Subject: A chessboard that moves its own men

We sell chess sets and chess computers through game shops and online. Players who train alone ask us for a real board on which the opponent's men move by themselves. Please design a self-moving chessboard with its 32 men. Our phone app works out the moves and talks to the board by radio.

It must pass for a good wooden board in pale wood, with nothing of the drive in sight. We need squares between 45 and 55 mm and a king between 75 and 95 mm tall. The body may be up to 600 mm square and 80 mm high without the men, and the whole set up to 7 kg. Captured men must leave the field unaided and stay on the board. Men that are not being played must stay put.

A man should cross the field in a straight line within 3 s. The board must also follow moves made by hand, with men up to 8 mm off the middle of their squares. In a quick capture the square may stand empty for only 0.3 s.

It is for indoor use at home. People will lean on it with a hand (say 100 N) and store it on edge in a cupboard. It must play for 5 hours away from the mains. It charges from our existing adapter (18 V, 1.5 A, 5.5 x 2.1 mm barrel plug) and needs a USB-C socket for service. Any plastic that encloses the battery must meet UL 94 V-0.

We expect to sell 1,000 a year and can pay about 420 euros for each, packed. That leaves little for tooling. We understand that you have machining, sheet metal, joinery and electronics assembly in house, and regular suppliers for castings, mouldings, extrusions, forgings, springs, plating and printed parts.

## Design

**What the brief comes down to**

I take 50 mm squares, so the field is 400 mm. Up to 30 men can be captured. One ring of places round the field gives 10 x 10 - 64 = 36, with the outermost centres 225 mm from the middle. The men are 20 mm across, so one that slides along the line between two squares passes its neighbours with 25 - 20 = 5 mm to spare. The loads are small in play. The hard cases are a leaning hand and a board stood on edge.

**Moving men through a closed top**

1. *Magnets under the top.* An arm above the board would be in sight. Each man carries a magnet, and an electromagnet below drags him. A fixed coil at each of the 100 places would weigh 100 x 55 g = 5.5 kg, most of the 7 kg allowed, so the coils travel.

2. *Four coils, 50 mm apart.* A single coil needs 450 mm of travel, so a guide of 450 + 45 = 495 mm and two 16 mm bumpers: 527 mm inside the frame, or a body of about 550 mm. The brief allows that, but four coils cut the travel needed to 400 mm and leave room at the guides' ends in a 540 mm body, for 165 g more to move. The guides give 404.6 and 405.1 mm, and the coils reach 227 mm each way.

3. *Near, but not too near.* The three idle coils are iron and pull at standing men. Each man's 12 x 1 mm N35 magnet therefore sits 2.5 mm above the board, 6.8 mm from the poles. I estimate that an idle coil then pulls a pawn sideways with 0.016 N, where his felt holds 0.037 N, and that a live coil pulls with 0.12 N and moves the king up to a friction of about 0.68. Samples must confirm this.

4. *A floating head.* That gap must hold everywhere, though wood warps and panels sag. The coils stand on a plate that slides on two posts. Two springs push with 2 x 12.5 mm x 0.175 N/mm = 4.4 N. The head weighs 2.9 N, so felt skids press on the top with 1.5 N. The head can sink 3.3 mm, and nothing needs setting.

**Two axes inside 71 mm**

5. *One belt in an H.* A motor on the bridge would add about 140 g and its leads to the moving mass. Two crossed belts need a second level of 8.5 mm wheels, which brings the body to the 80 mm limit. One 6 mm GT2 belt in an H keeps both motors still and lies in one plane.

6. *What the H costs.* Driving the carriage twists the bridge. At full running torque the couple is 12.6 N x 0.457 m = 5.8 N m. One long MGN12 block on a central rail takes it; such blocks are rated near 36 N m, to be confirmed with the supplier. Two side rails would have to be set parallel, which costs time.

7. *Motors.* Two 20 mm NEMA 17 steppers give 0.08 N m each at 0.6 A. On 20-tooth pulleys (6.37 mm pitch radius) that is 2 x 0.08 / 0.00637 = 25 N on either axis. Accelerating about 0.7 kg at 2 m/s² takes 1.4 N, and the skids drag with less than 1 N. The rest is for the guides and cables. At 150 mm/s on both axes one motor turns at 300 / 40 = 7.5 rev/s.

8. *Bridge.* An MGN9 rail lies on a 3.42 mm aluminium plate. With 4.8 N (3.3 N of weight and 1.5 N from the skids) at 200 mm the rail alone bends 4.8 x 200³ / (3 x 200,000 x 206) = 0.3 mm, which the springs take up. The rail sits 14 mm behind the head's middle, so the bridge clears the motors.

9. *A metal belt loop.* The belt is drawn to 12 N a strand, so the slack strand stays taut in normal moves; near full torque it can go loose. A 9.5 mm square aluminium bar on each side joins motor and rear idler, and the plastic tray carries none of this pull. Each rear idler stands on a small crank moved by a jack screw; together they take up 10 mm of belt. A 6.35 mm bed with two cross arms carries the rail and the head's roll.

**A top that hides, senses and carries**

10. *Panel.* Thick wood would hold the magnets apart. A 2.28 mm aluminium sheet under 0.6 mm maple and walnut veneer leaves 4.3 mm from pole to playing surface. It is glued into a rebate in a 10 mm maple frame.

11. *Sensing.* Each of the 100 places has five Hall switches, one in the middle and four at 7.5 mm along both axes, in pockets under the panel. If a magnet trips a switch within 8.1 mm (estimated), the five cover a circle of 10.5 mm radius. The switches stay powered, because waking them row by row would miss a quick capture. They sample every 125 ms at worst and a scan takes 10 ms: 135 ms.

**Processes that 1,000 a year can pay for**

- Tray: 2.5 mm ABS V0, vacuum formed. An injection mould 540 mm square would not fit the price.
- Bed, bridge, carriage and cranks: laser-cut aluminium, drilled and, where needed, tapped. They need no dies and stay flat outlines.
- Motor brackets: galvanised steel, laser-cut with one bend.
- Bars and belt anchor: sawn from square bar.
- Battery cover: ABS V0, the one moulded piece, in a small two-plate tool with no slides.
- Men: maple and mahogany, turned; the knights' heads are carved from two sides. Nickel-plated brass rings add weight low down.
- Bought: guides, motors with pulleys, belt, idlers, coils, switches and a 3S 2,200 mAh pack.

**Leads that must move**

A six-core flat cable rolls in troughs beside the fixed rail and along the bridge, clamped at both ends of each loop. It ends at a small board on the head, which fans out to the coils. The sensor leads are long enough to lift the top while plugged in.

**Assembly and service**

1. Glue frame, panel and veneers; add sensor boards, wear film and fixing blocks.
2. Build bed, rail, bars, motors and cranks on the bench; add bridge, carriage and belt, then tension it.
3. Screw this chassis into the tray, then fit controller, battery and cover.
4. Set the head on its springs, fit the keepers and plug in.
5. Connect the sensor leads, lower the top, drive eight screws from below and stick on the feet.
6. Glue the knights' heads on; give every man his magnet, north pole down, then ring and felt pad.

For service, the same eight screws free the top.

**Check against the brief**

- Pale wood, drive out of sight: met; the black tray shows below the wood, with a switch and two sockets in front.
- Radio link to the phone: to be tested, as the panel above the controller is aluminium; if the link is weak, the aerial must move to the tray's wall.
- Body 540 x 540 x 71 mm (up to 600 x 600 x 80), squares 50 mm (45 to 55), king 83 mm (75 to 95): met.
- Mass up to 7 kg: met. The board is rated at 5.84 kg; my sum with all men is about 6.3 kg.
- Captured men: room met, 36 places for 30; the magnets' drag is to be tested.
- Standing men stay put: to be tested. A man well off his middle can use up the 5 mm passing gap, and left 8 mm off he would be struck (25 - 8 - 20 = -3 mm). So before the board plays, the controller must have a live coil under the middle of the square draw in each man set down by hand, and each that it has dragged, who stops short of the coil too; this routine isn't in the model yet. The coil moves even the king up to a friction of 0.68, and the felt's is about 0.037 / 0.11 = 0.34 (a pawn weighs 0.11 N), so by his weight alone a man stops where the pull has fallen to half its peak. If the pull peaks 6 mm out, as I estimate, and falls evenly toward the middle, that is 3 mm from the coil. But the coil also presses him down, the harder the nearer he comes, so he may stop farther out, and at 5 mm no gap is left (25 - 5 - 20 = 0 mm). The coil therefore circles the middle, 2 mm out, and draws him in from every side: a man who stops 5 mm from the coil ends 5 - 2 = 3 mm off the middle and leaves 25 - 3 - 20 = 2 mm. Whether the coil catches him from 8 mm, and how far from it he stops, is to be tested, and the extra moves count against the 5 hours.
- Crossing within 3 s: met by the drive, 350 / 150 = 2.3 s plus acceleration; whether the men keep up is to be tested.
- Men 8 mm off the middle: 10.5 mm by estimate, to be tested. Near a square's corner a man may go unseen.
- Capture in 0.3 s: 135 ms, to be tested against the switches' real timing.
- 100 N hand: to be tested. The bare panel sags 0.0116 x 100 x 520² / 76,000 = 4.1 mm on loose edges and about half that on rigid ones. Beyond 3.3 mm the head is pressed onto its carriage. The 1.7 mm deep pockets weaken the panel, while veneer and boards stiffen it, so the true sag has to be worked out; if it passes 3.3 mm, the body must be deeper, to let the head sink farther, as a thicker panel would weaken the magnets' pull.
- Storage on edge: to be tested. Rubber bumpers catch the bridge, but its fall drives the motors as generators, and their voltage must stay within what the drivers bear. It has yet to be calculated; if it is too high, the motor supply needs a clamp, which the model lacks.
- 5 hours: to be tested. A new pack gives 2.2 Ah x 11.1 V / 4.5 W = 5.4 h at the estimated mean draw, which leaves little for ageing: the pack needs 18650 cells of higher capacity, or the board a lower draw.
- Adapter and USB-C: met. The 5.5 x 2.1 mm socket feeds a charger that gives 12.6 V x 1 A = 12.6 W, of the adapter's 18 x 1.5 = 27 W; the USB-C socket's data lines reach the controller.
- V-0 round the battery: not shown yet. Tray and cover are specified in ABS V0, but the suppliers must confirm that rating at the thinnest walls.
- 420 euros: not costed; parts, labour and packing must be priced before release. The formed tray, laser-cut plates, single belt and single small mould serve it.

There are no encoders, so a lost step goes unnoticed until the next homing. The controller must therefore home between games, and whenever the Hall switches miss a man where he was sent.

design.py (build123d, millimetres) builds the pieces and their assembly, and ends with product, the parts list, where each made piece names the folder of its shop programs. Its other words: bodies: what moves as one, the first standing still; joins: how the copies of a body hold; joints: a tree, each at 0 in the pose drawn; holds_by: the pair that keeps a setting, or hand, or load; loose: taken away before the rest moves; stops: copies that meet at the end of a range; couples: gears, screws, belts and cables; followers: pushed along until they touch; springs: their two ends; cables: drawn only; order: each copy with the way it comes from, and how far; show: about six seconds of the product at work; carries: the load of its use; yearly: how many are made in a year; spec: the ratings, loads, sizes and flows of such a product; aside: pushed off its place meanwhile; drives: what moves each axis; tools: tool points with their payload. Part 1 of 3:

FILE: design.py
"""A self-moving chessboard.

Under a veneered top, one belt in an H and two steppers move four electromagnets that drag the chessmen.
"""

import functools
import math

from build123d import *


# ---------------------------------------------------------------- top
BODY, HEIGHT = 540, 71
SQUARE, RANKS = 50, 8
FIELD = RANKS * SQUARE
LINE_W, BAND_W = 4.5, 22
BORDER_W = (BODY - FIELD) / 2 - LINE_W - BAND_W
VENEER = 0.6
CARRIER_T = 2.28
CARRIER_TOP = HEIGHT - VENEER
CARRIER_Z = CARRIER_TOP - CARRIER_T
WALL_Z, WALL_T = 31, 10
WALL_H = CARRIER_TOP - WALL_Z
WALL_IN = BODY / 2 - WALL_T
REBATE_W, REBATE_PLAY = 5, 0.3
CARRIER, CARRIER_R = 2 * (WALL_IN + REBATE_W - REBATE_PLAY), 1
SPLINE_T, SPLINE_W, SPLINE_H = 3, 7, 17  # hidden in the mitre
SPLINE_SLOT, SPLINE_AT = 3.175, 3.5  # slot width, and its place from the inner face
FIXING_W, FIXING_L, FIXING_TOP, FIXING_STEP = 15, 30, 47, 5  # blocks that stand on the tray's floor and carry the top
FIXING_AT, FIXING_SCREW = (70, 190), 10  # along the front and back, along the sides; screw from the wall
HOUSING_DEPTH, HOUSING_PLAY = 3, 0.2  # each block is let into the frame
INSERT_D, INSERT_L, INSERT_HOLE_DEPTH = 5, 8, 10

# ---------------------------------------------------------------- tray
FOOT_D, FOOT_H, FOOT_AT, MIDDLE_FOOT = 20, 2, (230, 200), (0, -30)
TRAY_T, TRAY_W, TRAY_DRAFT, RIM_GAP = 2.5, 519, 7, 0.8
TRAY_CORNER_R, TRAY_EDGE_R, TRAY_RIM_R = 7, 5, 2.5
FLOOR = FOOT_H + TRAY_T
# Shoulder screws tighten on metal and hold the sheet under a flat head, in holes that let it float
SHOULDER_D, SHOULDER_HEAD, SHOULDER_THREAD, FLOOR_HOLE = 4, (10, 1.3), (5, 6), 5.5
SWITCH_X, JACK_X, USB_X = -165, -144, -124
CONTROL_STAND, CONTROL_T = 12, 1.6
CONTROL_Z = FLOOR + CONTROL_STAND  # the controller hangs parts-down from this level
SWITCH_Z, JACK_Z, USB_Z = CONTROL_Z - 7.5, CONTROL_Z - 6.5, CONTROL_Z - 1.65
SWITCH_HOLE_W, SWITCH_HOLE_TOP = 13, 15.8
JACK_HOLE, JACK_HOLE_Z, USB_HOLE = (10.5, 12), CONTROL_Z - 5.7, (10, 4.4)
PORT_R, PORT_BACK = 1.7, 254.5  # corner radius of the cutter

# ---------------------------------------------------------------- chessmen
PAD_D, PAD_T = 18, 0.5
RING_D, RING_BORE, RING_TOP, RING_EDGE = 19, 16, 7, 0.3
SPIGOT_D, SPIGOT_LEAD, TENON_LEAD = 15.8, 0.4, 1
# Grade N35, north pole down in every man. It seats on its pocket's floor, so far up the foot that the iron of an idle coil
# passes under a standing man without moving him, while a live coil drags the king. Epoxy fills the pocket flush and backs the pad.
MAGNET_D, MAGNET_H, MAGNET_HOLE, MAGNET_DEPTH = 12, 1, 12.1, 3
TALL = {"pawn": 54, "rook": 60, "knight": 66, "bishop": 71, "queen": 77, "king": 83}
KNIGHT_SEAT, TENON_D, TENON_L, TENON_HOLE, TENON_DEPTH = 27, 5.8, 7, 6, 8
# Turned outlines, from the ring upward, as circles that the outline runs round: (r, z, radius); + is a bead, - a cove.
FOOT_ROUNDS = [(8.8, 8, 1), (9.85, 9.4, -0.6), (-2, 13.8, 12)]
WAIST_ROUNDS = [(9.2, 23.7, -2.5), (6.5, 25.5, 0.7), (7.5, 27.6, -1.5)]
ROUNDS = {
    "pawn": WAIST_ROUNDS + [(7.2, 37.3, -3), (6.1, 41.1, 0.6), (4.9, 42.35, -0.6), (0, 47.5, 6.5)],
    "rook": [(9.5, 23.7, -2.5), (6.9, 25.7, 0.7), (7.5, 27.5, -1), (65.7, 47, -60), (6.4, 52.5, -0.6), (6.6, 53.9, 0.7), (6.9, 59.6, 0.4)],
    "knight": [(9.1, 23.7, -2.5), (6.3, 26.3, 0.7)],
    "bishop": WAIST_ROUNDS + [(6.5, 46, -3), (5.9, 49.7, 0.6), (4.9, 51.4, -0.7), (4.8, 53.2, 0.7), (4.6, 54.6, -0.6),
                              (-0.8, 60.4, 7), (2.3, 67.4, -0.6), (0, 68.9, 2.1)],
    "queen": WAIST_ROUNDS + [(6.6, 51.8, -3), (6, 55.5, 0.6), (5.1, 57.3, -0.7), (5.1, 59.2, 0.7), (5.3, 60.8, -0.6),
                             (19.9, 62.5, -15), (6.4, 70.4, 0.5), (1.9, 72.8, -0.6), (0, 74.9, 2.1)],
    "king": WAIST_ROUNDS + [(7, 52.6, -3), (6.6, 56.4, 0.6), (5.6, 58.2, -0.7), (5.7, 60, 0.7), (6, 61.5, -0.6),
                            (7.2, 75.2, 0.5), (2, 77.2, -0.6), (2.4, 79.7, 1.1), (2, 81.4, -0.6), (1.6, 82.6, 0.4)],
}
TOWER_BORE, TOWER_DEPTH, CRENELS, CRENEL_W = 10.5, 2.5, 6, 1.6
CORONET_POINTS, SCALLOP_D, SCALLOP_Z, SCALLOP_R = 10, 2.381, 70.7, 5.6
MITRE_SLIT, MITRE_ANGLE, MITRE_ROOT = 0.8, 45, (1, 61)
CROSS_T, CROSS_Z = 4.4, 77.5
# The knight looks along +x. Sections are ellipses: (z, back, front, half width).
NECK = [(27, -6.4, 6.4, 5.4), (30, -7.6, 8.2, 6.2), (34, -8, 8.6, 6.3), (40, -8, 7, 5.6), (45, -8.5, 4, 4.9), (50, -9.4, 1.5, 4.4),
        (55, -9.6, 2.5, 4.2), (59, -8.2, 5, 3.9), (62, -5.6, 6, 3.2), (64.4, -0.6, 5, 1.7)]
FACE = [(46.6, 5.4, 8.2, 1.4), (48, 3.6, 9.2, 2.7), (50.5, 0.2, 8.8, 3.2), (53.5, -2.2, 8.5, 4.5), (57, -3.8, 8.8, 5.2),
        (60.5, -2.4, 8.4, 4.6), (63.4, 2, 7, 2.6)]
MANE_T, MANE_CENTRE, MANE_R = 2.8, (1.5, 53.7), 12.3
MANE_TIP, MANE_FOOT, MANE_ROOT = (6.6, 65.1), (-7.4, 33), (-3, 55)
MANE_NOTCHES, NOTCH_D, NOTCH_FROM, NOTCH_STEP = 13, 1.2, 87, 9.5
EAR, EAR_W = [(3.6, 63), (7, 61.6), (8.2, 65.4), (7, 65.9)], 5
THROAT_AT, THROAT_W, THROAT_ANGLE = (3.7, 47), 2, 127  # as wide as the cutter
EYE_AT, EYE_R = (6.1, 2.9, 58.5), 1.4
SETUP = {
    "Light": {"pawn": "a2 b2 c2 d2 e4 f2 g2 h2", "rook": "a1 h1", "knight": "b1 g1", "bishop": "c1 f1", "queen": "d1", "king": "e1"},
    "Dark": {"pawn": "a7 b7 c5 d7 e7 f7 g7 h7", "rook": "a8 h8", "knight": "b8 g8", "bishop": "c8 f8", "queen": "d8", "king": "e8"},
}
FILES, BISHOP_TURN = "abcdefgh", 60

# ---------------------------------------------------------------- gantry: all of it is hidden
M3_CLEAR, M4_CLEAR, IDLER_HOLE = 3.4, 4.5, 3.1
M3_SINK, M4_SINK, CLINCH_HOLE = 6.72, 8.96, 4.2  # ISO 10642 countersinks; M3 clinch nut
M3_WASHER, M4_WASHER = (7, 3.2, 0.5), (9, 4.3, 0.8)  # ISO 7089
ALU_T, STEEL_T, BEND_R = 3.42, 1.52, 1.6
# MGN12H and MGN9H guides: rail width, height, length, hole pitch, counterbore depth; block width, length, top, underside, hole pattern and depth
MGN12 = dict(w=12, h=8, length=450, pitch=25, sunk=4.5, block_w=27, block_l=45.4, top=13, under=3, holes=(20, 20), thread=3.5)
MGN9 = dict(w=9, h=6.5, length=445, pitch=20, sunk=3.5, block_w=20, block_l=39.9, top=10, under=2, holes=(16, 15), thread=3)
Y_TRAVEL, X_TRAVEL = [(g["length"] - g["block_l"]) / 2 for g in (MGN12, MGN9)]  # each way from the middle
SETBACK = 14  # the bridge rail lies this far behind the middle of the head
HEAD_X, HEAD_Y = 0, 50
BRIDGE_Y = HEAD_Y + SETBACK
# The chassis takes the head's roll and the belt's pull: a bed with two arms, and a bar along each side.
BED_W, BED_T, BED_FRONT, BED_BACK, BED_R = 16, 6.35, -226, 254, 2.4
BED_TOP = FLOOR + BED_T
ARM_W, ARM_Y = 12, (-125, 237)
BUMPER_PAD, NOSE_PAD, CORNER_PAD, CORNER_CUT = 17, (-26, -195), (197, 241, 226), 228  # under bumpers, home switch and tensioners; clear of the post's screw
BAR, BAR_X, BAR_SCREWS = 9.525, 203, [ARM_Y[0], 232, 248]
BED_SCREWS = [(0, SETBACK + y) for y in (-200, 0, 200)] + [(x, y) for x in (-188, 188) for y in ARM_Y]
BRIDGE_Z = BED_TOP + MGN12["top"]
BRIDGE_TOP = BRIDGE_Z + ALU_T
BRIDGE_L, SPINE_W, SADDLE, EAR_L, EAR_FRONT, BRIDGE_R = 463, 12, 32, 16, -22, 1.8
SADDLE_SUNK = 0.4  # screws into the blocks lie this deep, for more thread
SHELVES = [(-BRIDGE_L / 2, -200), (-43, -28), (-12, 43), (200, BRIDGE_L / 2)]  # behind the rail, under the flat cable's troughs
# Rubber on steel sleeves. Two at each end of the bed take 1.2 J in 3 mm, when the board is stood on edge; all else keeps 3 mm clear.
BUMPER_D, BUMPER_BORE, BUMPER_SIDE = 16, 4.2, 10
BUFFER_D, BUFFER_H, BUFFER_BORE, BUFFER_SIDE = 8, 10, 3.2, -6
# Subminiature lever microswitch, two M2 holes. Both stand beside the path of what trips them.
LIMIT_BODY, LIMIT_PITCH, LIMIT_HOLE_BACK, LIMIT_TAIL, LIMIT_TAIL_PITCH = (6.5, 12.8, 5.8), 6.5, 5, 3.5, 5.08
LEVER, LEVER_HINGE, LEVER_ANGLE, LEVER_STROKE = (0.3, 13, 3.6), (1.3, 5.5), 14, 12  # it trips at 5 degrees, and is pressed by 8 or 9
Y_LIMIT_AT, LIMIT_RISER, X_LIMIT_Y = (-16, -203.5), 3, -29
HOME_PIN, HOME_PIN_AT, TAB_W = (4, 12), (-196, -24.5), 12
# NEMA 17 pancake stepper, 20 long, with its pulley pressed on by its maker
MOTOR_W, MOTOR_H, MOTOR_HOLES, MOTOR_THREAD, MOTOR_CORNER, MOTOR_GAP = 42.3, 20, 31, 4.5, 4, 1.5
PILOT_D, PILOT_H, SHAFT_D, SHAFT_L, PULLEY_PRESS = 22, 2, 5, 11, 0.02
MOTOR_AT, MOTOR_FACE = 235, FLOOR + MOTOR_GAP + MOTOR_H
BRACKET_W, BRACKET_NOSE, BRACKET_DROP, PILOT_HOLE = 42, 21, 15.5, 22.3
BRACKET_LEG = MOTOR_AT - BAR_X - BAR / 2 - STEEL_T
BRACKET_NUTS = [(y, BED_TOP + BAR / 2 - MOTOR_FACE) for y in (-14, 14)]
# GT2 belt, 20-tooth pulleys and idlers, smooth idlers
BELT_PITCH, BELT_W, BELT_BACK, TOOTH_H, TOOTH_W = 2, 6, 0.63, 0.75, 1.2
PULLEY_TEETH, PULLEY_D, PULLEY_FLANGE, REAR_FLANGE, GROOVE_W = 20, 12.22, 16, 18, 1.3
TRACK_W, WHEEL_W, IDLER_D, IDLER_FLANGE = 7, 8.5, 10, 13
SLEEVE_WALL, SLEEVE_L = 1.5, 9.5
BELT_Z = BRIDGE_TOP + M3_WASHER[2] + SLEEVE_L / 2
CROSS_RUN = 13  # the belt's back, each side of the bridge rail
IDLER_X, IDLER_Y = MOTOR_AT - PULLEY_D / 2 - BELT_BACK - IDLER_D / 2, CROSS_RUN + IDLER_D / 2
REAR_AT = 249
# Each rear idler stands on a bell crank. A jack screw in the side bar swings it by 1.25 mm each way: 10 mm of belt in all.
TENSION_T, TENSION_ARM, TENSION_EDGE, TENSION_TAIL, TENSION_BODY, PIVOT_HOLE = 4.76, 19, 5, 49, (25, 22), 4.1
TENSION_CLAMP, TENSION_SLIDE, JACK_SCREW = (18, -14), 3, (REAR_AT - 44, 3, 16)  # jack screw: y, height in the bar, length
TENSION_TOP = BED_TOP + TENSION_T
POST_D, POST_PIN, POST_GROOVE, POST_GROOVE_W, POST_TIP, POST_THREAD = 9.525, 4.97, 4, 0.75, 1.5, 9
POST_PLAY = 0.1
POST_H = BELT_Z - SLEEVE_L / 2 - TENSION_TOP
# carriage
BASE_Z, BASE_T, BASE_W, BASE_SPAN = BRIDGE_TOP + MGN9["top"], 3.04, 26, (-37, 12.5)
BASE_TOP = BASE_Z + BASE_T
ANCHOR_L, ANCHOR_BACK, ANCHOR_SCREWS = 22, -10.4, [(x, -16.6) for x in (-6, 6)]
BELT_SLOT, BELT_SLOT_DEPTH, LUG_FACE = 0.8, 8, BELT_BACK - CROSS_RUN
GRIP_TEETH = [way * BELT_PITCH * (k + 0.5) for k in range(6) for way in (-1, 1)]
# The head floats. Two springs lift its 2.9 N and press its felt skids on the top's wear film with 1.5 N, so that it follows
# the top's sag, warp and tolerances, 2 mm up and 3.3 mm down, and the poles always lie 4.3 mm under the playing surface.
SENSOR_T, FILM_T, SKID_T = 0.8, 0.15, 0.5
SENSOR_Z = CARRIER_Z - SENSOR_T
COIL_D, COIL_H, COIL_THREAD, COIL_PITCH = 25, 20, 8, SQUARE
POLE_Z = SENSOR_Z - FILM_T - SKID_T
CARRIAGE_W, CARRIAGE_T, CARRIAGE_TOP = COIL_PITCH + COIL_D, 3.04, POLE_Z - COIL_H
CARRIAGE_Z = CARRIAGE_TOP - CARRIAGE_T
HEAD_RISE, HEAD_SINK = 2, CARRIAGE_Z - BASE_TOP
GUIDES, GUIDE_D, GUIDE_L, GUIDE_HOLE = [(0, -SETBACK), (0, SETBACK)], 4.5, 20, 4.7
CUP_D, CUP_SEAT, CUP_PRESS, CUP_BORE, CUP_LID, CUP_LEAD = 9.525, 8.5, 0.04, 6.5, 2.5, 0.3
CUP_H = GUIDE_L - HEAD_RISE - HEAD_SINK
SPRING_D, SPRING_WIRE, SPRING_COILS, SPRING_FREE, SPRING_L = 6, 0.45, 12, 28, GUIDE_L - HEAD_RISE - CUP_LID  # 0.175 N/mm
CABLE_NOTCHES = [(-12, CARRIAGE_W / 2, 7, 8.5), (4, -CARRIAGE_W / 2, 10, 8.5)]  # for the flat cable and the home switch's lead: place, width, depth

# ---------------------------------------------------------------- electrics: hidden but for the three ports
CONTROL_W, CONTROL_D, CONTROL_AT, BOARD_R = 96, 108, (-135, -204.5), 2
CONTROL_HOLES, BOARD_HOLE = [(x, y) for x in (-30, 42.5) for y in (-45, 48)], 3.2
SOCKET_PITCH, SOCKET_L, SOCKET_H, SOCKET_DEPTH, PLUG_OUT = 2, 7.6, 4.8, 4.9, 2  # JST PH, side entry
PUSH_FIT = 0.04  # of plugs in their sockets, and of the cap on its stem
# controller sockets: ways, edge (-1 looks at the rail, 1 at the left wall), place along that edge
CONTROL_SOCKETS = {"battery": (3, -1, -35), "right motor": (4, -1, -24), "left sensors": (5, -1, -11), "right sensors": (5, -1, 3),
                   "bridge home": (2, -1, 14), "head": (6, -1, 26), "left motor": (4, 1, 12)}
# High-flex flat cable, six cores at 1 mm, in locking sockets; it rolls in troughs, and is clamped at both ends of each loop.
FLAT_WAYS, FLAT_PITCH, FLAT_T, FLAT_SOCKET, FLAT_ENTRY, FOLD_R = 6, 1, 0.3, (5.25, 11.2, 1.9), 0.9, 1
TROUGH_W, TROUGH_WALL, TROUGH_L, TROUGH_AT = 9.525, 1, 185, 120.5
CLAMP, CLAMP_SLOT = (8, 10, 2.3), (7.2, 0.36)
FLAT_LIFT = TROUGH_WALL + CLAMP_SLOT[1] / 2
FLOOR_LANE, FOLD_LANE, BRIDGE_LANE, UNDER_CLAMP_Y, LOOP_SPARE = -40, -27, 20, -12, 5
JACK_FACE, USB_FACE, CAP_FACE, SWITCH_FACE = -260.3, -261.5, -260, -252.5
JACK_BODY, USB_BODY, SWITCH_BODY, CAP_SIZE, SWITCH_STROKE = (9, 14.4, 11), (8.94, 9.17, 3.26), (11, 16, 11.5), (12, 2.5, 11.4), 2.5
JACK_LEGS, JACK_SLOT = [(0, 13.7, 0), (0, 7.7, 0), (4.7, 10.7, 90)], (3, 1)  # aside, behind its face, turned
# Two like sensor boards. Five Hall switches under each square sense a man who stands off its middle too.
SENSOR_ROWS, SENSOR_W, SENSOR_SEAM, SENSOR_SPAN, SENSOR_STRIP, SENSOR_SOCKET = RANKS + 2, 250, 0.2, (-259, 252), -251, 77
HALL_OFFSET = 7.5
HALL_SPOTS = [(0, 0)] + [(i * HALL_OFFSET, j * HALL_OFFSET) for i in (-1, 1) for j in (-1, 1)]
POCKET_D, POCKET_DEPTH = 7.938, 1.7
DOWEL, DOWEL_HOLE, DOWELS = (2, 4), 2.1, [(-25, SENSOR_STRIP + 1), (-25, 247)]
FILM_W = 486
COIL_BOARD_W, COIL_BOARD_T, COIL_BOARD_SPAN, COIL_BOARD_STEP, COIL_BOARD_RISER = 23, 1.6, (-30, 42), (-3, 27), 3
COIL_BOARD_HOLES, COIL_SOCKET_Y, CUP_CLEAR = [(-7, -25), (7, 24)], 3.8, 10.5
COIL_BOARD_Z = CARRIAGE_TOP + COIL_BOARD_RISER
PACK, PACK_AT, FOAM = (68, 55.5, 18.8), (137, -224.5), (50, 35, 2)  # three 18650 cells side by side
COVER_T, COVER_PLAY, COVER_DRAFT, COVER_R, COVER_SHOULDER, FOAM_SQUEEZE = 1.5, 0.3, 1, 1, 9, 0.6
COVER_H = PACK[2] + FOAM[2] - FOAM_SQUEEZE + COVER_T
COVER_EAR, COVER_EAR_T, COVER_SCREW = 12, 2, 42.5
LEAD_NOTCH, LEAD_LEAN, LEAD_Y = (7, 12), 4, CONTROL_AT[1] + CONTROL_SOCKETS["battery"][2] - PACK_AT[1]
CLIP, CLIP_BASE, CLIP_TUNNEL, CORE_D, CORE_PITCH = (16, 10, 2.8), 0.6, (7.2, 1.2), 1, 1.1
MOTOR_LEAD_Y = (-229.5, -186)  # past the bed's nose, and behind the battery


# ================================================================ sketch helpers
LOW = (Align.CENTER, Align.CENTER, Align.MIN)
HIGH = (Align.CENTER, Align.CENTER, Align.MAX)


def round_circles(circles):
    """The taut path round circles (x, y, radius; + keeps it on the left, 0 is a corner), as (start, end, radius) with radius 0 for a line."""
    path = []
    for (x0, y0, r0), (x1, y1, r1) in zip(circles, circles[1:]):
        heading = math.atan2(y1 - y0, x1 - x0) - math.asin((r1 - r0) / math.hypot(x1 - x0, y1 - y0))
        nx, ny = math.sin(heading), -math.cos(heading)
        start, end = (x0 + r0 * nx, y0 + r0 * ny), (x1 + r1 * nx, y1 + r1 * ny)
        if path and math.dist(path[-1][1], start) > 1e-6:
            path.append((path[-1][1], start, r0))
        path.append((start, end, 0))
    return path


def outline(path):
    """The face inside a path of lines and arcs, closed by a line if it is open."""
    with BuildSketch() as sketch:
        with BuildLine():
            for start, end, radius in path:
                if radius:
                    SagittaArc(start, end, math.copysign(math.sqrt(abs(radius**2 - math.dist(start, end) ** 2 / 4)), radius) - radius)
                else:
                    Line(start, end)
            if math.dist(path[-1][1], path[0][0]) > 1e-6:
                Line(path[-1][1], path[0][0])
        make_face()
    return sketch.sketch


# ================================================================ top
def make_square():
    with BuildPart() as square:
        Box(SQUARE, SQUARE, VENEER, align=LOW)
    return square.part


def mitred_strip(inner, width):
    """One side of a veneer surround, with its inner edge on y = 0."""
    with BuildPart() as strip:
        with BuildSketch():
            Polygon((-inner - width, -width), (inner + width, -width), (inner, 0), (-inner, 0), align=None)
        extrude(amount=VENEER)
    return strip.part


def make_line():
    return mitred_strip(FIELD / 2, LINE_W)


def make_border():
    """Half a side: its mate is turned over, so that the figure is book-matched about the middle seam."""
    whole = mitred_strip(FIELD / 2 + LINE_W, BORDER_W)
    with BuildPart() as half:
        add(whole)
        split(bisect_by=Plane.YZ)
    return half.part


def make_band():
    return mitred_strip(BODY / 2 - BAND_W, BAND_W)


def frame_rail(fixing_at):
    """Its inner face lies on y = 0 and its lower edge on z = 0. The housings have a relief at each corner."""
    with BuildPart() as side:
        with BuildSketch():
            Polygon((-BODY / 2, -WALL_T), (BODY / 2, -WALL_T), (WALL_IN, 0), (-WALL_IN, 0), align=None)
        extrude(amount=WALL_H)
        with Locations((0, 0, WALL_H)):
            Box(BODY, 2 * REBATE_W, 2 * CARRIER_T, mode=Mode.SUBTRACT)
        with BuildSketch():
            for way in (-1, 1):
                with Locations((way * (WALL_IN + SPLINE_AT), -SPLINE_AT)):
                    SlotCenterToCenter(SPLINE_W, SPLINE_SLOT, rotation=way * 45)
        extrude(amount=SPLINE_H, mode=Mode.SUBTRACT)
        with BuildSketch():
            with GridLocations(2 * fixing_at, 0, 2, 1):
                Rectangle(FIXING_L + HOUSING_PLAY, 2 * HOUSING_DEPTH)
                with GridLocations(FIXING_L + HOUSING_PLAY - SPLINE_SLOT, 2 * HOUSING_DEPTH, 2, 2):
                    Circle(SPLINE_SLOT / 2)
        extrude(amount=FIXING_TOP - WALL_Z, mode=Mode.SUBTRACT)
    return side.part


def make_frame_end():
    return frame_rail(FIXING_AT[0])


def make_frame_side():
    return frame_rail(FIXING_AT[1])


def make_spline():
    with BuildPart() as spline:
        Box(SPLINE_W, SPLINE_H, SPLINE_T)
    return spline.part


def make_fixing_block():
    """The wall lies on y = 0. Its head sits in the frame's housing, and its leg is stepped back from the tray's wall."""
    with BuildPart() as block:
        with Locations((0, FIXING_W, 0)):
            Box(FIXING_L, FIXING_W + HOUSING_DEPTH, FIXING_TOP - FLOOR, align=(Align.CENTER, Align.MAX, Align.MIN))
        with Locations((0, FIXING_STEP, 0)):
            Box(FIXING_L, FIXING_W, WALL_Z - FLOOR, align=(Align.CENTER, Align.MAX, Align.MIN), mode=Mode.SUBTRACT)
        with Locations((0, FIXING_SCREW, 0)):
            Cylinder(INSERT_D / 2, INSERT_HOLE_DEPTH, align=LOW, mode=Mode.SUBTRACT)
    return block.part


def sensor_dowels():
    return [(way * SENSOR_W / 2 + x, y) for way in (-1, 1) for x, y in DOWELS]


def make_carrier():
    """Pockets under each square and parking place take the Hall switches."""
    with BuildPart() as carrier:
        with BuildSketch():
            RectangleRounded(CARRIER, CARRIER, CARRIER_R)
            with Locations(*sensor_dowels()):
                Circle(DOWEL[0] / 2, mode=Mode.SUBTRACT)
        extrude(amount=CARRIER_T)
        with GridLocations(SQUARE, SQUARE, SENSOR_ROWS, SENSOR_ROWS), Locations(*HALL_SPOTS):
            Cylinder(POCKET_D / 2, POCKET_DEPTH, align=LOW, mode=Mode.SUBTRACT)
    return carrier.part


def make_wear_film():
    """Covers the sensor boards' tracks wherever the skids can reach."""
    with BuildPart() as film:
        with BuildSketch():
            RectangleRounded(FILM_W, FILM_W, BOARD_R)
        extrude(amount=FILM_T)
    return film.part


# ================================================================ tray
def tray_skin(inset):
    """All that lies within the tray's skin, `inset` in from its outside; it runs out past the rim."""
    slope, lean = math.tan(math.radians(TRAY_DRAFT)), math.cos(math.radians(TRAY_DRAFT))
    bottom, rim = FOOT_H + inset, WALL_Z - RIM_GAP - TRAY_T + inset
    half = TRAY_W / 2 + inset * slope - inset / lean
    with BuildPart() as skin:
        with BuildSketch(Plane.XY.offset(bottom)):
            RectangleRounded(2 * half, 2 * half, TRAY_CORNER_R + half - TRAY_W / 2)
        extrude(amount=rim - bottom, taper=-TRAY_DRAFT)
        with Locations((0, 0, rim)):
            Box(BODY + 20, BODY + 20, 10, align=LOW)
        fillet(skin.edges().group_by(Axis.Z)[0], TRAY_EDGE_R - inset)
        fillet([e for e in skin.edges() if abs(e.center().Z - rim) < 1e-3 and e.length < BODY], TRAY_RIM_R + inset)
    return skin.part


def make_tray():
    outside, inside = tray_skin(0), tray_skin(TRAY_T)
    with BuildPart() as tray:
        add(outside)
        add(inside, mode=Mode.SUBTRACT)
        Box(BODY, BODY, WALL_Z + 1, align=LOW, mode=Mode.INTERSECT)
        with BuildSketch(Plane.XZ.offset(PORT_BACK)):
            with Locations((SWITCH_X, 0)):
                RectangleRounded(SWITCH_HOLE_W, 2 * SWITCH_HOLE_TOP, PORT_R)
            with Locations((JACK_X, JACK_HOLE_Z)):
                RectangleRounded(*JACK_HOLE, PORT_R)
            with Locations((USB_X, USB_Z)):
                SlotOverall(*USB_HOLE)
        extrude(amount=BODY / 2 - PORT_BACK, mode=Mode.SUBTRACT)
        with Locations(*from_below(floor_screws() + floor_bolts())):
            Hole(FLOOR_HOLE / 2, 2 * TRAY_T)
    return tray.part


# ================================================================ chessmen
def turned_outline(kind):
    """A chessman's outline from the ring's shoulder to the top."""
    top = KNIGHT_SEAT if kind == "knight" else TALL[kind]
    return round_circles([(SPIGOT_D / 2, RING_TOP, 0), *FOOT_ROUNDS, *ROUNDS[kind], (-1, top, 0)])[:-1]


def turned_man(kind):
    path = turned_outline(kind)
    r, top = path[-1][1]
    corners = [(r, top), *([(0, top)] if r > 1e-6 else []), (0, PAD_T),
               (SPIGOT_D / 2 - SPIGOT_LEAD, PAD_T), (SPIGOT_D / 2, PAD_T + SPIGOT_LEAD), (SPIGOT_D / 2, RING_TOP)]
    section = outline(path + [(a, b, 0) for a, b in zip(corners, corners[1:])])
    with BuildPart() as man:
        with BuildSketch(Plane.XZ):
            add(section)
        revolve(axis=Axis.Z)
        with Locations((0, 0, PAD_T)):
            Cylinder(MAGNET_HOLE / 2, MAGNET_DEPTH, align=LOW, mode=Mode.SUBTRACT)
    return man.part


def make_pawn():
    return turned_man("pawn")


def make_rook():
    blank = turned_man("rook")
    with BuildPart() as rook:
        add(blank)
        with BuildSketch(Plane.XY.offset(TALL["rook"])):
            Circle(TOWER_BORE / 2)
            with PolarLocations(TOWER_BORE / 2, CRENELS):
                Rectangle(6, CRENEL_W)
        extrude(amount=-TOWER_DEPTH, mode=Mode.SUBTRACT)
    return rook.part


def make_bishop():
    blank = turned_man("bishop")
    with BuildPart() as bishop:
        add(blank)
        with Locations(Location((MITRE_ROOT[0], 0, MITRE_ROOT[1]), (0, MITRE_ANGLE, 0))):
            Box(MITRE_SLIT, 20, 10, align=LOW, mode=Mode.SUBTRACT)
    return bishop.part


def make_queen():
    blank = turned_man("queen")
    with BuildPart() as scallop:
        with BuildSketch(Plane.XY.offset(SCALLOP_Z)):
            with Locations((SCALLOP_R + 2, 0)):
                SlotCenterToCenter(4, SCALLOP_D)
            split(bisect_by=Plane.XZ)
        revolve(axis=Axis((0, 0, SCALLOP_Z), (1, 0, 0)))
    with BuildPart() as queen:
        add(blank)
        with PolarLocations(0, CORONET_POINTS, start_angle=180 / CORONET_POINTS):
            add(scallop.part, mode=Mode.SUBTRACT)
    return queen.part


def make_king():
    blank = turned_man("king")
    with BuildPart() as king:
        add(blank)
        with Locations(*[(way * (CROSS_T / 2 + 2), 0, CROSS_Z) for way in (-1, 1)]):
            Box(4, 10, 10, align=LOW, mode=Mode.SUBTRACT)
    return king.part


def make_knight_base():
    blank = turned_man("knight")
    with BuildPart() as base:
        add(blank)
        with Locations((0, 0, KNIGHT_SEAT)):
            CounterSinkHole(TENON_HOLE / 2, TENON_HOLE / 2 + TENON_LEAD, TENON_DEPTH, counter_sink_angle=90)
    return base.part


def mane_notches():
    turns = [math.radians(NOTCH_FROM + k * NOTCH_STEP) for k in range(MANE_NOTCHES)]
    return [(MANE_CENTRE[0] + MANE_R * math.cos(a), MANE_CENTRE[1] + MANE_R * math.sin(a)) for a in turns]


def make_knight_head():
    crest = outline(round_circles([(*MANE_TIP, 0), (*MANE_CENTRE, MANE_R), (*MANE_FOOT, 0), (*MANE_ROOT, 0)]))
    with BuildPart() as head:
        for rows in (NECK, FACE):
            for z, back, front, half in rows:
                with BuildSketch(Plane.XY.offset(z)):
                    with Locations(((back + front) / 2, 0)):
                        Ellipse((front - back) / 2, half)
            loft()
        with BuildSketch(Plane.XZ):
            add(crest)
            with Locations(*mane_notches()):
                Circle(NOTCH_D / 2, mode=Mode.SUBTRACT)
        extrude(amount=MANE_T / 2, both=True)
        with BuildSketch(Plane.XZ):
            Polygon(*EAR, align=None)
        extrude(amount=EAR_W / 2, both=True)
        with BuildSketch(Plane.XZ):
            with Locations(THROAT_AT):
                SlotCenterToCenter(THROAT_W, THROAT_W, rotation=THROAT_ANGLE)
        extrude(amount=RING_D / 2, both=True, mode=Mode.SUBTRACT)
        with Locations(*[(EYE_AT[0], way * EYE_AT[1], EYE_AT[2]) for way in (-1, 1)]):
            Sphere(EYE_R)
        with Locations((0, 0, KNIGHT_SEAT)):
            Cylinder(TENON_D / 2, TENON_L, align=HIGH)
    return head.part


def make_base_ring():
    with BuildPart() as ring:
        with BuildSketch(Plane.XY.offset(PAD_T)):
            Circle(RING_D / 2)
            Circle(RING_BORE / 2, mode=Mode.SUBTRACT)
        extrude(amount=RING_TOP - PAD_T)
        rims = ring.edges().filter_by(GeomType.CIRCLE).group_by(SortBy.RADIUS)
        chamfer([rims[0].sort_by(Axis.Z)[-1], *rims[-1]], RING_EDGE)
    return ring.part


def make_glide_pad():
    with BuildPart() as pad:
        Cylinder(PAD_D / 2, PAD_T, align=LOW)
    return pad.part


# ================================================================ gantry
def pattern(dx, dy):
    return [(i * dx / 2, j * dy / 2) for i in (-1, 1) for j in (-1, 1)]


def from_below(points, z=FOOT_H):
    return [Location((x, y, z), (180, 0, 0)) for x, y in points]


def rail_holes(guide):
    count = int(guide["length"] // guide["pitch"])
    return [(k - (count - 1) / 2) * guide["pitch"] for k in range(count)]


def rail_screws(guide):
    """Every other hole, from the ends in, but none over the lower block."""
    return sorted(way * x for x in rail_holes(guide)[::-2] if x > SADDLE / 2 for way in (-1, 1))


def bumpers():
    return [(x, SETBACK + y) for x, y in pattern(2 * BUMPER_SIDE, MGN12["length"] + BUMPER_D)]


def buffers():
    return [(way * (MGN9["length"] + BUFFER_D) / 2, BUFFER_SIDE) for way in (-1, 1)]


def limit_holes(place=Location()):
    return plan([place * Pos(-LIMIT_HOLE_BACK, way * LIMIT_PITCH / 2) for way in (-1, 1)])


def bar_screws():
    return [(way * BAR_X, y) for way in (-1, 1) for y in BAR_SCREWS]


def tension_screws(*spots):
    return [(way * (MOTOR_AT - TENSION_ARM + x), REAR_AT + y) for x, y in spots for way in (-1, 1)]


def patch(x0, x1, y0, y1):
    """A rectangle between its edges."""
    with BuildSketch() as sketch:
        with Locations(((x0 + x1) / 2, (y0 + y1) / 2)):
            Rectangle(abs(x1 - x0), abs(y1 - y0))
    return sketch.sketch


def bed_threads():
    """(x, y, thread), all tapped through."""
    m3 = [(0, SETBACK + y) for y in rail_screws(MGN12)] + BED_SCREWS + bar_screws()
    m4 = bumpers() + tension_screws((0, 0), TENSION_CLAMP)
    return [(*p, d) for d, points in ((2, limit_holes(Y_LIMIT)), (3, m3), (4, m4)) for p in points]


def make_rail_bed():
    (inner, outer, front), arms = CORNER_PAD, [(y - ARM_W / 2, y + ARM_W / 2) for y in ARM_Y]
    half = [patch(0, BED_W / 2, BED_FRONT, BED_BACK), *[patch(0, BAR_X + ARM_W / 2, *arm) for arm in arms], patch(0, BUMPER_PAD, ARM_Y[1], BED_BACK),
            patch(inner, outer, front, arms[1][1]), patch(inner, CORNER_CUT, front, BED_BACK)]
    nose = patch(NOSE_PAD[0], BUMPER_PAD, BED_FRONT, NOSE_PAD[1])
    with BuildPart() as bed:
        with BuildSketch() as blank:
            add(half)
            mirror(about=Plane.YZ)
            add(nose)
            fillet(blank.vertices(), BED_R)
        extrude(amount=BED_T)
        for x, y, d in bed_threads():
            with Locations((x, y, BED_T)):
                Hole(d / 2)
    return bed.part


def bar_cross_holes():
    """(y, height) of the motor bracket's screws."""
    return [(y - MOTOR_AT, BAR / 2) for y, _ in BRACKET_NUTS]


def make_side_bar():
    with BuildPart() as bar:
        Box(BAR, 2 * BED_BACK, BAR, align=LOW)
        with Locations(*[(0, y, BAR) for y in BAR_SCREWS]):
            Hole(M3_CLEAR / 2)
        with Locations(*[Plane.YZ * Pos(*p) for p in bar_cross_holes()]):
            Hole(M3_CLEAR / 2)
        with Locations(Plane.YZ * Pos(*JACK_SCREW[:2])):
            Hole(1.5)
    return bar.part


def make_motor_bracket():
    """Its top lies over the motor with its underside on z = 0; its leg hangs against the side bar."""
    t, r, bend = STEEL_T, BEND_R, (BRACKET_LEG - BEND_R, -BEND_R)
    section = outline(round_circles([(-BRACKET_NOSE, 0, 0), (*bend, -r), (BRACKET_LEG, -BRACKET_DROP, 0), (BRACKET_LEG + t, -BRACKET_DROP, 0),
                                     (*bend, r + t), (-BRACKET_NOSE, t, 0)]))
    with BuildPart() as bracket:
        with BuildSketch(Plane.XZ):
            add(section)
        extrude(amount=BRACKET_W / 2, both=True)
        Hole(PILOT_HOLE / 2)
        with Locations(*pattern(MOTOR_HOLES, MOTOR_HOLES)):
            Hole(M3_CLEAR / 2)
        with Locations(*[Plane.YZ * Pos(*p) for p in BRACKET_NUTS]):
            Hole(CLINCH_HOLE / 2)
    return bracket.part


def make_tension_plate():
    """A bell crank about its origin: the arm carries the idler's post, and the jack screw pushes the tail. The left one lies turned over."""
    e, (reach, deep) = TENSION_EDGE, TENSION_BODY
    with BuildPart() as plate:
        with BuildSketch() as blank:
            Polygon((-e, e), (-e, -TENSION_TAIL), (e, -TENSION_TAIL), (e, -deep), (reach, -deep), (reach, e), align=None)
            fillet(blank.vertices(), BED_R)
            Circle(PIVOT_HOLE / 2, mode=Mode.SUBTRACT)
            with Locations((TENSION_ARM, 0)):
                Circle(M3_CLEAR / 2, mode=Mode.SUBTRACT)
            with Locations(TENSION_CLAMP):
                SlotCenterToCenter(TENSION_SLIDE, M4_CLEAR, rotation=90 + math.degrees(math.atan2(*TENSION_CLAMP[::-1])), mode=Mode.SUBTRACT)
        extrude(amount=TENSION_T)
    return plate.part


def post_outline():
    """(r, z) from the foot to the tip: body, pin for the idler's 5 mm bore, groove for a DIN 6799 clip."""
    body, pin, groove = POST_D / 2, POST_PIN / 2, POST_H + SLEEVE_L + POST_PLAY
    tip = groove + POST_GROOVE_W + POST_TIP
    return [(body - 0.3, 0), (body, 0.3), (body, POST_H - 0.8), (body - 0.8, POST_H), (pin, POST_H), (pin, groove), (POST_GROOVE / 2, groove),
            (POST_GROOVE / 2, groove + POST_GROOVE_W), (pin, groove + POST_GROOVE_W), (pin, tip - 0.5), (pin - 0.5, tip)]


def make_idler_post():
    with BuildPart() as post:
        with BuildSketch(Plane.XZ):
            Polygon((0, 0), *post_outline(), (0, post_outline()[-1][1]), align=None)
        revolve(axis=Axis.Z)
        Cylinder(1.5, POST_THREAD, align=LOW, mode=Mode.SUBTRACT)
        Cylinder(1.25, POST_THREAD + 2, align=LOW, mode=Mode.SUBTRACT)
    return post.part


def bridge_threads():
    return [(x, 0, 3) for x in rail_screws(MGN9)] + [(*p, 3) for p in buffers()]


def make_bridge_plate():
    end = BRIDGE_L / 2
    tabs = [patch(*span, 0, BRIDGE_LANE + CLAMP[1] / 2) for span in SHELVES] + [patch(way * end, way * (end - EAR_L), EAR_FRONT, 0) for way in (-1, 1)]
    tabs += [patch(x - TAB_W / 2, x + TAB_W / 2, y - TAB_W / 2, 0) for x, y in (HOME_PIN_AT, (FLOOR_LANE, UNDER_CLAMP_Y))]
    with BuildPart() as plate:
        with BuildSketch() as blank:
            Rectangle(BRIDGE_L, SPINE_W)
            Rectangle(SADDLE, SADDLE)
            add(tabs)
            fillet(blank.vertices(), BRIDGE_R)
        extrude(amount=ALU_T)
        for x, y, d in [*bridge_threads(), (*HOME_PIN_AT, HOME_PIN[0])]:
            with Locations((x, y, ALU_T)):
                Hole(d / 2)
        with Locations(*[(x, y, ALU_T) for x, y in pattern(2 * IDLER_X, 2 * IDLER_Y)]):
            Hole(IDLER_HOLE / 2)
        with Locations(*[(x, y, ALU_T) for x, y in pattern(*MGN12["holes"])]):
            CounterSinkHole(M3_CLEAR / 2, M3_SINK / 2 + SADDLE_SUNK, counter_sink_angle=90)
    return plate.part


def make_cable_trough():
    with BuildPart() as trough:
        Box(TROUGH_L, TROUGH_W, TROUGH_W, align=LOW)
        with Locations((0, 0, TROUGH_WALL)):
            Box(TROUGH_L, TROUGH_W - 2 * TROUGH_WALL, TROUGH_W, align=LOW, mode=Mode.SUBTRACT)
    return trough.part


def guide_feet():
    return [(x, y - SETBACK) for x, y in GUIDES]


def make_carriage_base():
    """Sits on the carriage block, closes the belt anchor's slot, and carries the head's guide posts and the home switch."""
    with BuildPart() as base:
        with BuildSketch():
            with Locations((0, sum(BASE_SPAN) / 2)):
                RectangleRounded(BASE_W, BASE_SPAN[1] - BASE_SPAN[0], BED_R)
        extrude(amount=BASE_T)
        for points, sunk in ((pattern(*MGN9["holes"]), SADDLE_SUNK), (ANCHOR_SCREWS, 0)):
            with Locations(*[(x, y, BASE_T) for x, y in points]):
                CounterSinkHole(M3_CLEAR / 2, M3_SINK / 2 + sunk, counter_sink_angle=90)
        with Locations(*from_below(guide_feet(), 0)):
            CounterSinkHole(M3_CLEAR / 2, M3_SINK / 2, counter_sink_angle=90)
        with Locations(*limit_holes(X_LIMIT)):
            Hole(1)
    return base.part


def grip_grooves():
    return [(x, LUG_FACE + TOOTH_H + 0.05 - GROOVE_W / 2) for x in GRIP_TEETH]


def make_belt_anchor():
    """Hangs under the carriage base, beside the block. Both ends of the belt drop into its toothed slot, too narrow for a tooth to climb."""
    with BuildPart() as anchor:
        with Locations((0, ANCHOR_BACK, 0)):
            Box(ANCHOR_L, BAR, BAR, align=(Align.CENTER, Align.MAX, Align.MAX))
        with BuildSketch():
            with Locations((0, LUG_FACE - BELT_SLOT / 2)):
                Rectangle(ANCHOR_L, BELT_SLOT)
            with Locations(*grip_grooves()):
                Circle(GROOVE_W / 2)
        extrude(amount=-BELT_SLOT_DEPTH, mode=Mode.SUBTRACT)
        with Locations(*ANCHOR_SCREWS):
            Hole(1.5)
    return anchor.part


def make_carriage_plate():
    with BuildPart() as plate:
        with BuildSketch():
            RectangleRounded(CARRIAGE_W, CARRIAGE_W, COIL_D / 2)
            for x, y, wide, deep in CABLE_NOTCHES:
                with Locations((x, y)):
                    RectangleRounded(wide, 2 * deep, 2, mode=Mode.SUBTRACT)
        extrude(amount=CARRIAGE_T)
        with Locations(*GUIDES):
            Hole(CUP_SEAT / 2)
        with Locations(*COIL_BOARD_HOLES):
            Hole(1.5)
        with Locations(*from_below(pattern(COIL_PITCH, COIL_PITCH), 0)):
            CounterSinkHole(M4_CLEAR / 2, M4_SINK / 2, counter_sink_angle=90)
    return plate.part


def cup_outline():
    """(r, z) from the mouth to the lid: lead-in, spigot, shoulder and body."""
    spigot, body = (CUP_SEAT + CUP_PRESS) / 2, CUP_D / 2
    return [(spigot - CUP_LEAD, 0), (spigot, CUP_LEAD), (spigot, CARRIAGE_T), (body, CARRIAGE_T), (body, CUP_H)]

def make_spring_cup():
    """Pressed into the carriage plate. The spring seats under its lid, and the lid slides on the guide post."""
    with BuildPart() as cup:
        with BuildSketch(Plane.XZ):
            Polygon((0, 0), *cup_outline(), (0, CUP_H), align=None)
        revolve(axis=Axis.Z)
        Cylinder(CUP_BORE / 2, CUP_H - CUP_LID, align=LOW, mode=Mode.SUBTRACT)
        Hole(GUIDE_HOLE / 2)
    return cup.part


def make_skid():
    """Covers a coil's core and rim."""
    with BuildPart() as skid:
        Cylinder(COIL_D / 2, SKID_T, align=LOW)
    return skid.part


def make_head_spring():
    return make_sleeve(SPRING_D, SPRING_D - 2 * SPRING_WIRE, SPRING_L)


# ================================================================ boards and battery cover
def make_controller_board():
    with BuildPart() as board:
        with BuildSketch():
            RectangleRounded(CONTROL_W, CONTROL_D, BOARD_R)
            with Locations(*CONTROL_HOLES):
                Circle(BOARD_HOLE / 2, mode=Mode.SUBTRACT)
            for aside, behind, turn in JACK_LEGS:
                with Locations((CONTROL_AT[0] - JACK_X + aside, JACK_FACE - CONTROL_AT[1] + behind)):
                    SlotOverall(*JACK_SLOT, rotation=turn, mode=Mode.SUBTRACT)
        extrude(amount=CONTROL_T)
    return board.part


def make_sensor_board():
    with BuildPart() as board:
        with BuildSketch():
            with Locations((0, sum(SENSOR_SPAN) / 2)):
                RectangleRounded(SENSOR_W - SENSOR_SEAM, SENSOR_SPAN[1] - SENSOR_SPAN[0], BOARD_R)
            with Locations(*DOWELS):
                Circle(DOWEL_HOLE / 2, mode=Mode.SUBTRACT)
        extrude(amount=SENSOR_T)
    return board.part


def make_coil_board():
    half, (front, back), (x, y) = COIL_BOARD_W / 2, COIL_BOARD_SPAN, COIL_BOARD_STEP
    with BuildPart() as board:
        with BuildSketch() as blank:
            Polygon((-half, front), (half, front), (half, back), (x, back), (x, y), (-half, y), align=None)
            fillet(blank.vertices(), BOARD_R / 2)
            with Locations(*COIL_BOARD_HOLES):
                Circle(BOARD_HOLE / 2, mode=Mode.SUBTRACT)
            with Locations(*GUIDES):
                Circle(CUP_CLEAR / 2, mode=Mode.SUBTRACT)
        extrude(amount=COIL_BOARD_T)
    return board.part


def cover_body(wall):
    """The room for the pack with `wall` added round it, drafted toward the top. Its shoulders follow the cells, and so clear the bridge."""
    high = COVER_H - COVER_T + wall
    grow = COVER_PLAY + wall + high * math.tan(math.radians(COVER_DRAFT))
    with BuildPart() as body:
        with BuildSketch():
            Rectangle(PACK[0] + 2 * grow, PACK[1] + 2 * grow)
        extrude(amount=high, taper=COVER_DRAFT)
        fillet(body.edges().group_by(Axis.Z)[-1].filter_by(Axis.X), COVER_SHOULDER + wall)
        ends = body.faces().sort_by(Axis.X)
        fillet([e for end in (ends[0], ends[-1]) for e in end.edges() if e.center().Z > 1], COVER_R + wall)
    return body.part


def lead_notch():
    """The battery lead's way out through the cover's end wall."""
    with BuildSketch(Plane.YZ) as notch:
        with Locations((LEAD_Y, 0)):
            Trapezoid(*LEAD_NOTCH, 90 - LEAD_LEAN, align=(Align.CENTER, Align.MIN))
        fillet(notch.vertices().group_by(Axis.Y)[-1], COVER_T)
    return notch.sketch


def make_battery_cover():
    outside, room, notch = cover_body(COVER_T), cover_body(0), lead_notch()
    with BuildPart() as cover:
        add(outside)
        with BuildSketch():
            SlotCenterToCenter(2 * COVER_SCREW, COVER_EAR)
        extrude(amount=COVER_EAR_T, taper=COVER_DRAFT)
        roots = [e for e in cover.edges().filter_by(Axis.Y) if abs(e.center().Z - COVER_EAR_T) < 1e-3]
        fillet(roots, COVER_T / 2)
        add(room, mode=Mode.SUBTRACT)
        with GridLocations(2 * COVER_SCREW, 0, 2, 1):
            Hole(M4_CLEAR / 2)
        extrude(notch, amount=-PACK[0], mode=Mode.SUBTRACT)
    return cover.part


# ================================================================ bought parts
def make_rail(guide):
    with BuildPart() as rail:
        Box(guide["length"], guide["w"], guide["h"], align=LOW)
        with Locations(*[(0, way * guide["w"] / 2, guide["h"] - 2) for way in (-1, 1)]):
            Box(guide["length"], 1.4, 1.4, rotation=(45, 0, 0), mode=Mode.SUBTRACT)
        with Locations(*[(x, 0, guide["h"]) for x in rail_holes(guide)]):
            CounterBoreHole(1.75, 3, guide["sunk"])
    return rail.part


def make_block(guide):
    with BuildPart() as block:
        with Locations((0, 0, guide["under"])):
            Box(guide["block_l"] - 11, guide["block_w"], guide["top"] - guide["under"], align=LOW)
            Box(guide["block_l"], guide["block_w"] - 0.6, guide["top"] - guide["under"] - 0.3, align=LOW)
        Box(guide["block_l"], guide["w"] + 0.06, guide["h"] + 0.03, align=LOW, mode=Mode.SUBTRACT)
        with Locations(*[(0, way * (guide["w"] / 2 + 0.05), guide["h"] - 2) for way in (-1, 1)]):
            Box(guide["block_l"], 1.4, 1.4, rotation=(45, 0, 0))
        with Locations(*[(x, y, guide["top"]) for x, y in pattern(*guide["holes"])]):
            Hole(1.5, guide["thread"])
    return block.part


def make_motor():
    """Its mounting face lies on z = 0, and its socket looks along +y."""
    with BuildPart() as motor:
        with BuildSketch() as frame:
            Rectangle(MOTOR_W, MOTOR_W)
            chamfer(frame.vertices(), MOTOR_CORNER)
        extrude(amount=-MOTOR_H)
        Cylinder(PILOT_D / 2, PILOT_H, align=LOW)
        with Locations((0, MOTOR_W / 2, 4 - MOTOR_H)):
            Box(16, 10, 7)
        with Locations((0, 0, -MOTOR_H / 2)):
            Cylinder(12.6, MOTOR_H - 7.9, mode=Mode.SUBTRACT)
        Hole(SHAFT_D / 2 + 0.02)
        with Locations(*pattern(MOTOR_HOLES, MOTOR_HOLES)):
            Hole(1.5, MOTOR_THREAD)
    return motor.part


def make_rotor():
    with BuildPart() as rotor:
        with Locations((0, 0, -MOTOR_H + 0.5)):
            Cylinder(SHAFT_D / 2, MOTOR_H + SHAFT_L - 0.5, align=LOW)
        with Locations((0, 0, -MOTOR_H / 2)):
            Cylinder(12.5, MOTOR_H - 8)
    return rotor.part


def wheel(track_d, flange_d, bore, teeth=0):
    """A flanged belt wheel about the middle of its track."""
    with BuildPart() as part:
        Cylinder(flange_d / 2, WHEEL_W)
        with BuildSketch():
            Circle(flange_d)
            Circle(track_d / 2, mode=Mode.SUBTRACT)
            if teeth:
                with PolarLocations(track_d / 2, teeth):
                    SlotOverall(2 * TOOTH_H + 0.02, GROOVE_W)
        extrude(amount=TRACK_W / 2, both=True, mode=Mode.SUBTRACT)
        Hole(bore / 2)
    return part.part


def make_belt():
    """The belt's two ends, where they meet in the anchor; its back lies on y = 0."""
    with BuildPart() as ends:
        with BuildSketch():
            Rectangle(ANCHOR_L, BELT_BACK, align=(Align.CENTER, Align.MIN))
            with Locations(*[(x, BELT_BACK + TOOTH_H - TOOTH_W / 2) for x in GRIP_TEETH]):
                Circle(TOOTH_W / 2)
        extrude(amount=BELT_W / 2, both=True)
    return ends.part


def make_idler_race(bore):
    """The inner rings of an idler's two bearings, with their shims."""
    with BuildPart() as race:
        Cylinder(bore / 2 + SLEEVE_WALL, SLEEVE_L)
        with Locations((0, 0, (WHEEL_W + 0.1) / 2)):
            Cylinder(bore / 2 + SLEEVE_WALL + 0.5, (SLEEVE_L - WHEEL_W - 0.1) / 2, align=LOW)
        mirror(about=Plane.XY)
        Hole(bore / 2)
    return race.part


def make_coil():
    """A pot electromagnet: core, potted winding and outer shell."""
    with BuildPart() as coil:
        Cylinder(COIL_D / 2, COIL_H, align=LOW)
        with BuildSketch(Plane.XY.offset(COIL_H)):
            Circle(COIL_D / 2 - 1.5)
            Circle(5, mode=Mode.SUBTRACT)
        extrude(amount=-0.4, mode=Mode.SUBTRACT)
        Cylinder(2, COIL_THREAD, align=LOW, mode=Mode.SUBTRACT)
    return coil.part


def make_limit_switch():
    """Lies flat with its face on x = 0; its lever is hinged between two lugs."""
    (deep, long, thick), (out, along) = LIMIT_BODY, LEVER_HINGE
    with BuildPart() as switch:
        Box(deep, long, thick, align=(Align.MAX, Align.CENTER, Align.MIN))
        with Locations(*[(-deep, k * LIMIT_TAIL_PITCH, thick / 2) for k in (-1, 0, 1)]):
            Box(2 * LIMIT_TAIL, 0.4, 0.9)
        with Locations(*[(out / 2, along, thick / 2 + way * (thick + LEVER[2] + 0.1) / 4) for way in (-1, 1)]):
            Box(out + 1.4, long - 2 * along, (thick - LEVER[2] - 0.1) / 2)
        with Locations(LEVER_HINGE):
            Hole(0.43)
        with Locations(*limit_holes()):
            Hole(1.05)
    return switch.part


def make_switch_lever():
    """It hangs from its pin along -y."""
    with BuildPart() as lever:
        Box(*LEVER, align=(Align.CENTER, Align.MAX, Align.CENTER))
        Cylinder(0.6, LEVER[2])
        Cylinder(0.4, LIMIT_BODY[2])
    return lever.part


def make_power_switch():
    """Latching push switch; it stands on z = 0 with its front on y = 0."""
    with BuildPart() as switch:
        Box(*SWITCH_BODY, align=(Align.CENTER, Align.MIN, Align.MIN))
        with Locations((0, 0, CONTROL_Z - SWITCH_Z)):
            Box(3.4, 2 * (SWITCH_STROKE + 5), 3.4, mode=Mode.SUBTRACT)
    return switch.part


def make_switch_stem():
    with BuildPart() as stem:
        with Locations((0, 4, CONTROL_Z - SWITCH_Z)):
            Box(3.3, SWITCH_FACE - CAP_FACE + 3, 3.3, align=(Align.CENTER, Align.MAX, Align.CENTER))
    return stem.part


def make_switch_cap():
    with BuildPart() as cap:
        Box(*CAP_SIZE, align=(Align.CENTER, Align.MIN, Align.CENTER))
        fillet(cap.edges().filter_by(Axis.Y), PORT_R)
        with Locations((0, CAP_SIZE[1], 0)):
            Box(6, 4.6, 6)
        with Locations((0, 1, 0)):
            Box(3.3 - PUSH_FIT, 6, 3.3 - PUSH_FIT, align=(Align.CENTER, Align.MIN, Align.CENTER), mode=Mode.SUBTRACT)
    return cap.part


def make_jack():
    """DC-005 socket for a 5.5 x 2.1 barrel plug."""
    with BuildPart() as jack:
        Box(*JACK_BODY, align=(Align.CENTER, Align.MIN, Align.MIN))
        with BuildSketch(Plane.XZ):
            with Locations((0, CONTROL_Z - JACK_Z)):
                Circle(3.15)
        extrude(amount=-1.2, mode=Mode.SUBTRACT)
        with BuildSketch(Plane.XZ):
            with Locations((0, CONTROL_Z - JACK_Z)):
                Circle(3.15)
                Circle(1, mode=Mode.SUBTRACT)
        extrude(amount=-10, mode=Mode.SUBTRACT)
    return jack.part


def make_usb_socket():
    """USB Type-C receptacle with a long shell; its mouth is flush with the wall where the largest overmould meets it."""
    wide, long, high = USB_BODY
    with BuildPart() as usb:
        with BuildSketch(Plane.XZ):
            with Locations((0, high / 2)):
                SlotOverall(wide, high)
        extrude(amount=-long)
        with BuildSketch(Plane.XZ):
            with Locations((0, high / 2)):
                SlotOverall(8.34, 2.56)
                Rectangle(6.69, 0.7, mode=Mode.SUBTRACT)
        extrude(amount=-6.2, mode=Mode.SUBTRACT)
    return usb.part


def make_socket(ways):
    """JST PH header: its mouth on x = 0 looks along +x, with a key slot in the roof."""
    span = SOCKET_PITCH * (ways - 1)
    with BuildPart() as socket:
        Box(SOCKET_L, span + 3.9, SOCKET_H, align=(Align.MAX, Align.CENTER, Align.MIN))
        with Locations((0, 0, SOCKET_H / 2)):
            Box(2 * SOCKET_DEPTH, span + 2.8, 3.4, mode=Mode.SUBTRACT)
            Box(SOCKET_DEPTH, 1, SOCKET_H, align=LOW, mode=Mode.SUBTRACT)
    return socket.part


def make_plug(ways):
    span = SOCKET_PITCH * (ways - 1)
    with BuildPart() as plug:
        with Locations((0, 0, SOCKET_H / 2)):
            Box(SOCKET_DEPTH, span + 2.8 + PUSH_FIT, 3.4 + PUSH_FIT, align=(Align.MAX, Align.CENTER, Align.CENTER))
            Box(PLUG_OUT, span + 3.8, 4.5, align=(Align.MIN, Align.CENTER, Align.CENTER))
            Box(SOCKET_DEPTH - 2.6, 0.9, 2.2, align=(Align.MAX, Align.CENTER, Align.MIN))
    return plug.part


def make_flat_socket():
    """Locking socket for the flat cable: its mouth on x = 0 looks along +x."""
    with BuildPart() as socket:
        Box(*FLAT_SOCKET, align=(Align.MAX, Align.CENTER, Align.MIN))
        with Locations((0, 0, FLAT_ENTRY)):
            Box(FLAT_SOCKET[0], *CLAMP_SLOT, mode=Mode.SUBTRACT)
    return socket.part


def make_battery():
    long, wide, high = PACK
    with BuildPart() as pack:
        with BuildSketch(Plane.YZ):
            with Locations((0, high / 2)):
                SlotOverall(wide, high)
        extrude(amount=long / 2, both=True)
        chamfer(pack.faces().filter_by(Axis.X).edges(), 0.8)
    return pack.part


def make_foam_pad():
    with BuildPart() as pad:
        Box(*FOAM, align=HIGH)
    return pad.part


def make_cable_clip():
    with BuildPart() as clip:
        Box(*CLIP, align=LOW)
        with Locations((0, 0, CLIP_BASE)):
            Box(CLIP[0], *CLIP_TUNNEL, align=LOW, mode=Mode.SUBTRACT)
    return clip.part


def make_cable_clamp():
    """Its rubber jaws grip the flat cable."""
    with BuildPart() as clamp:
        Box(*CLAMP, align=LOW)
        with Locations((0, 0, FLAT_LIFT)):
            Box(CLAMP[0], *CLAMP_SLOT, mode=Mode.SUBTRACT)
    return clamp.part


def make_foot():
    with BuildPart() as foot:
        Cone(0.42 * FOOT_D, FOOT_D / 2, FOOT_H, align=HIGH)
    return foot.part


def make_magnet():
    with BuildPart() as magnet:
        Cylinder(MAGNET_D / 2, MAGNET_H, align=LOW)
        chamfer(magnet.edges().filter_by(GeomType.CIRCLE), 0.2)
    return magnet.part
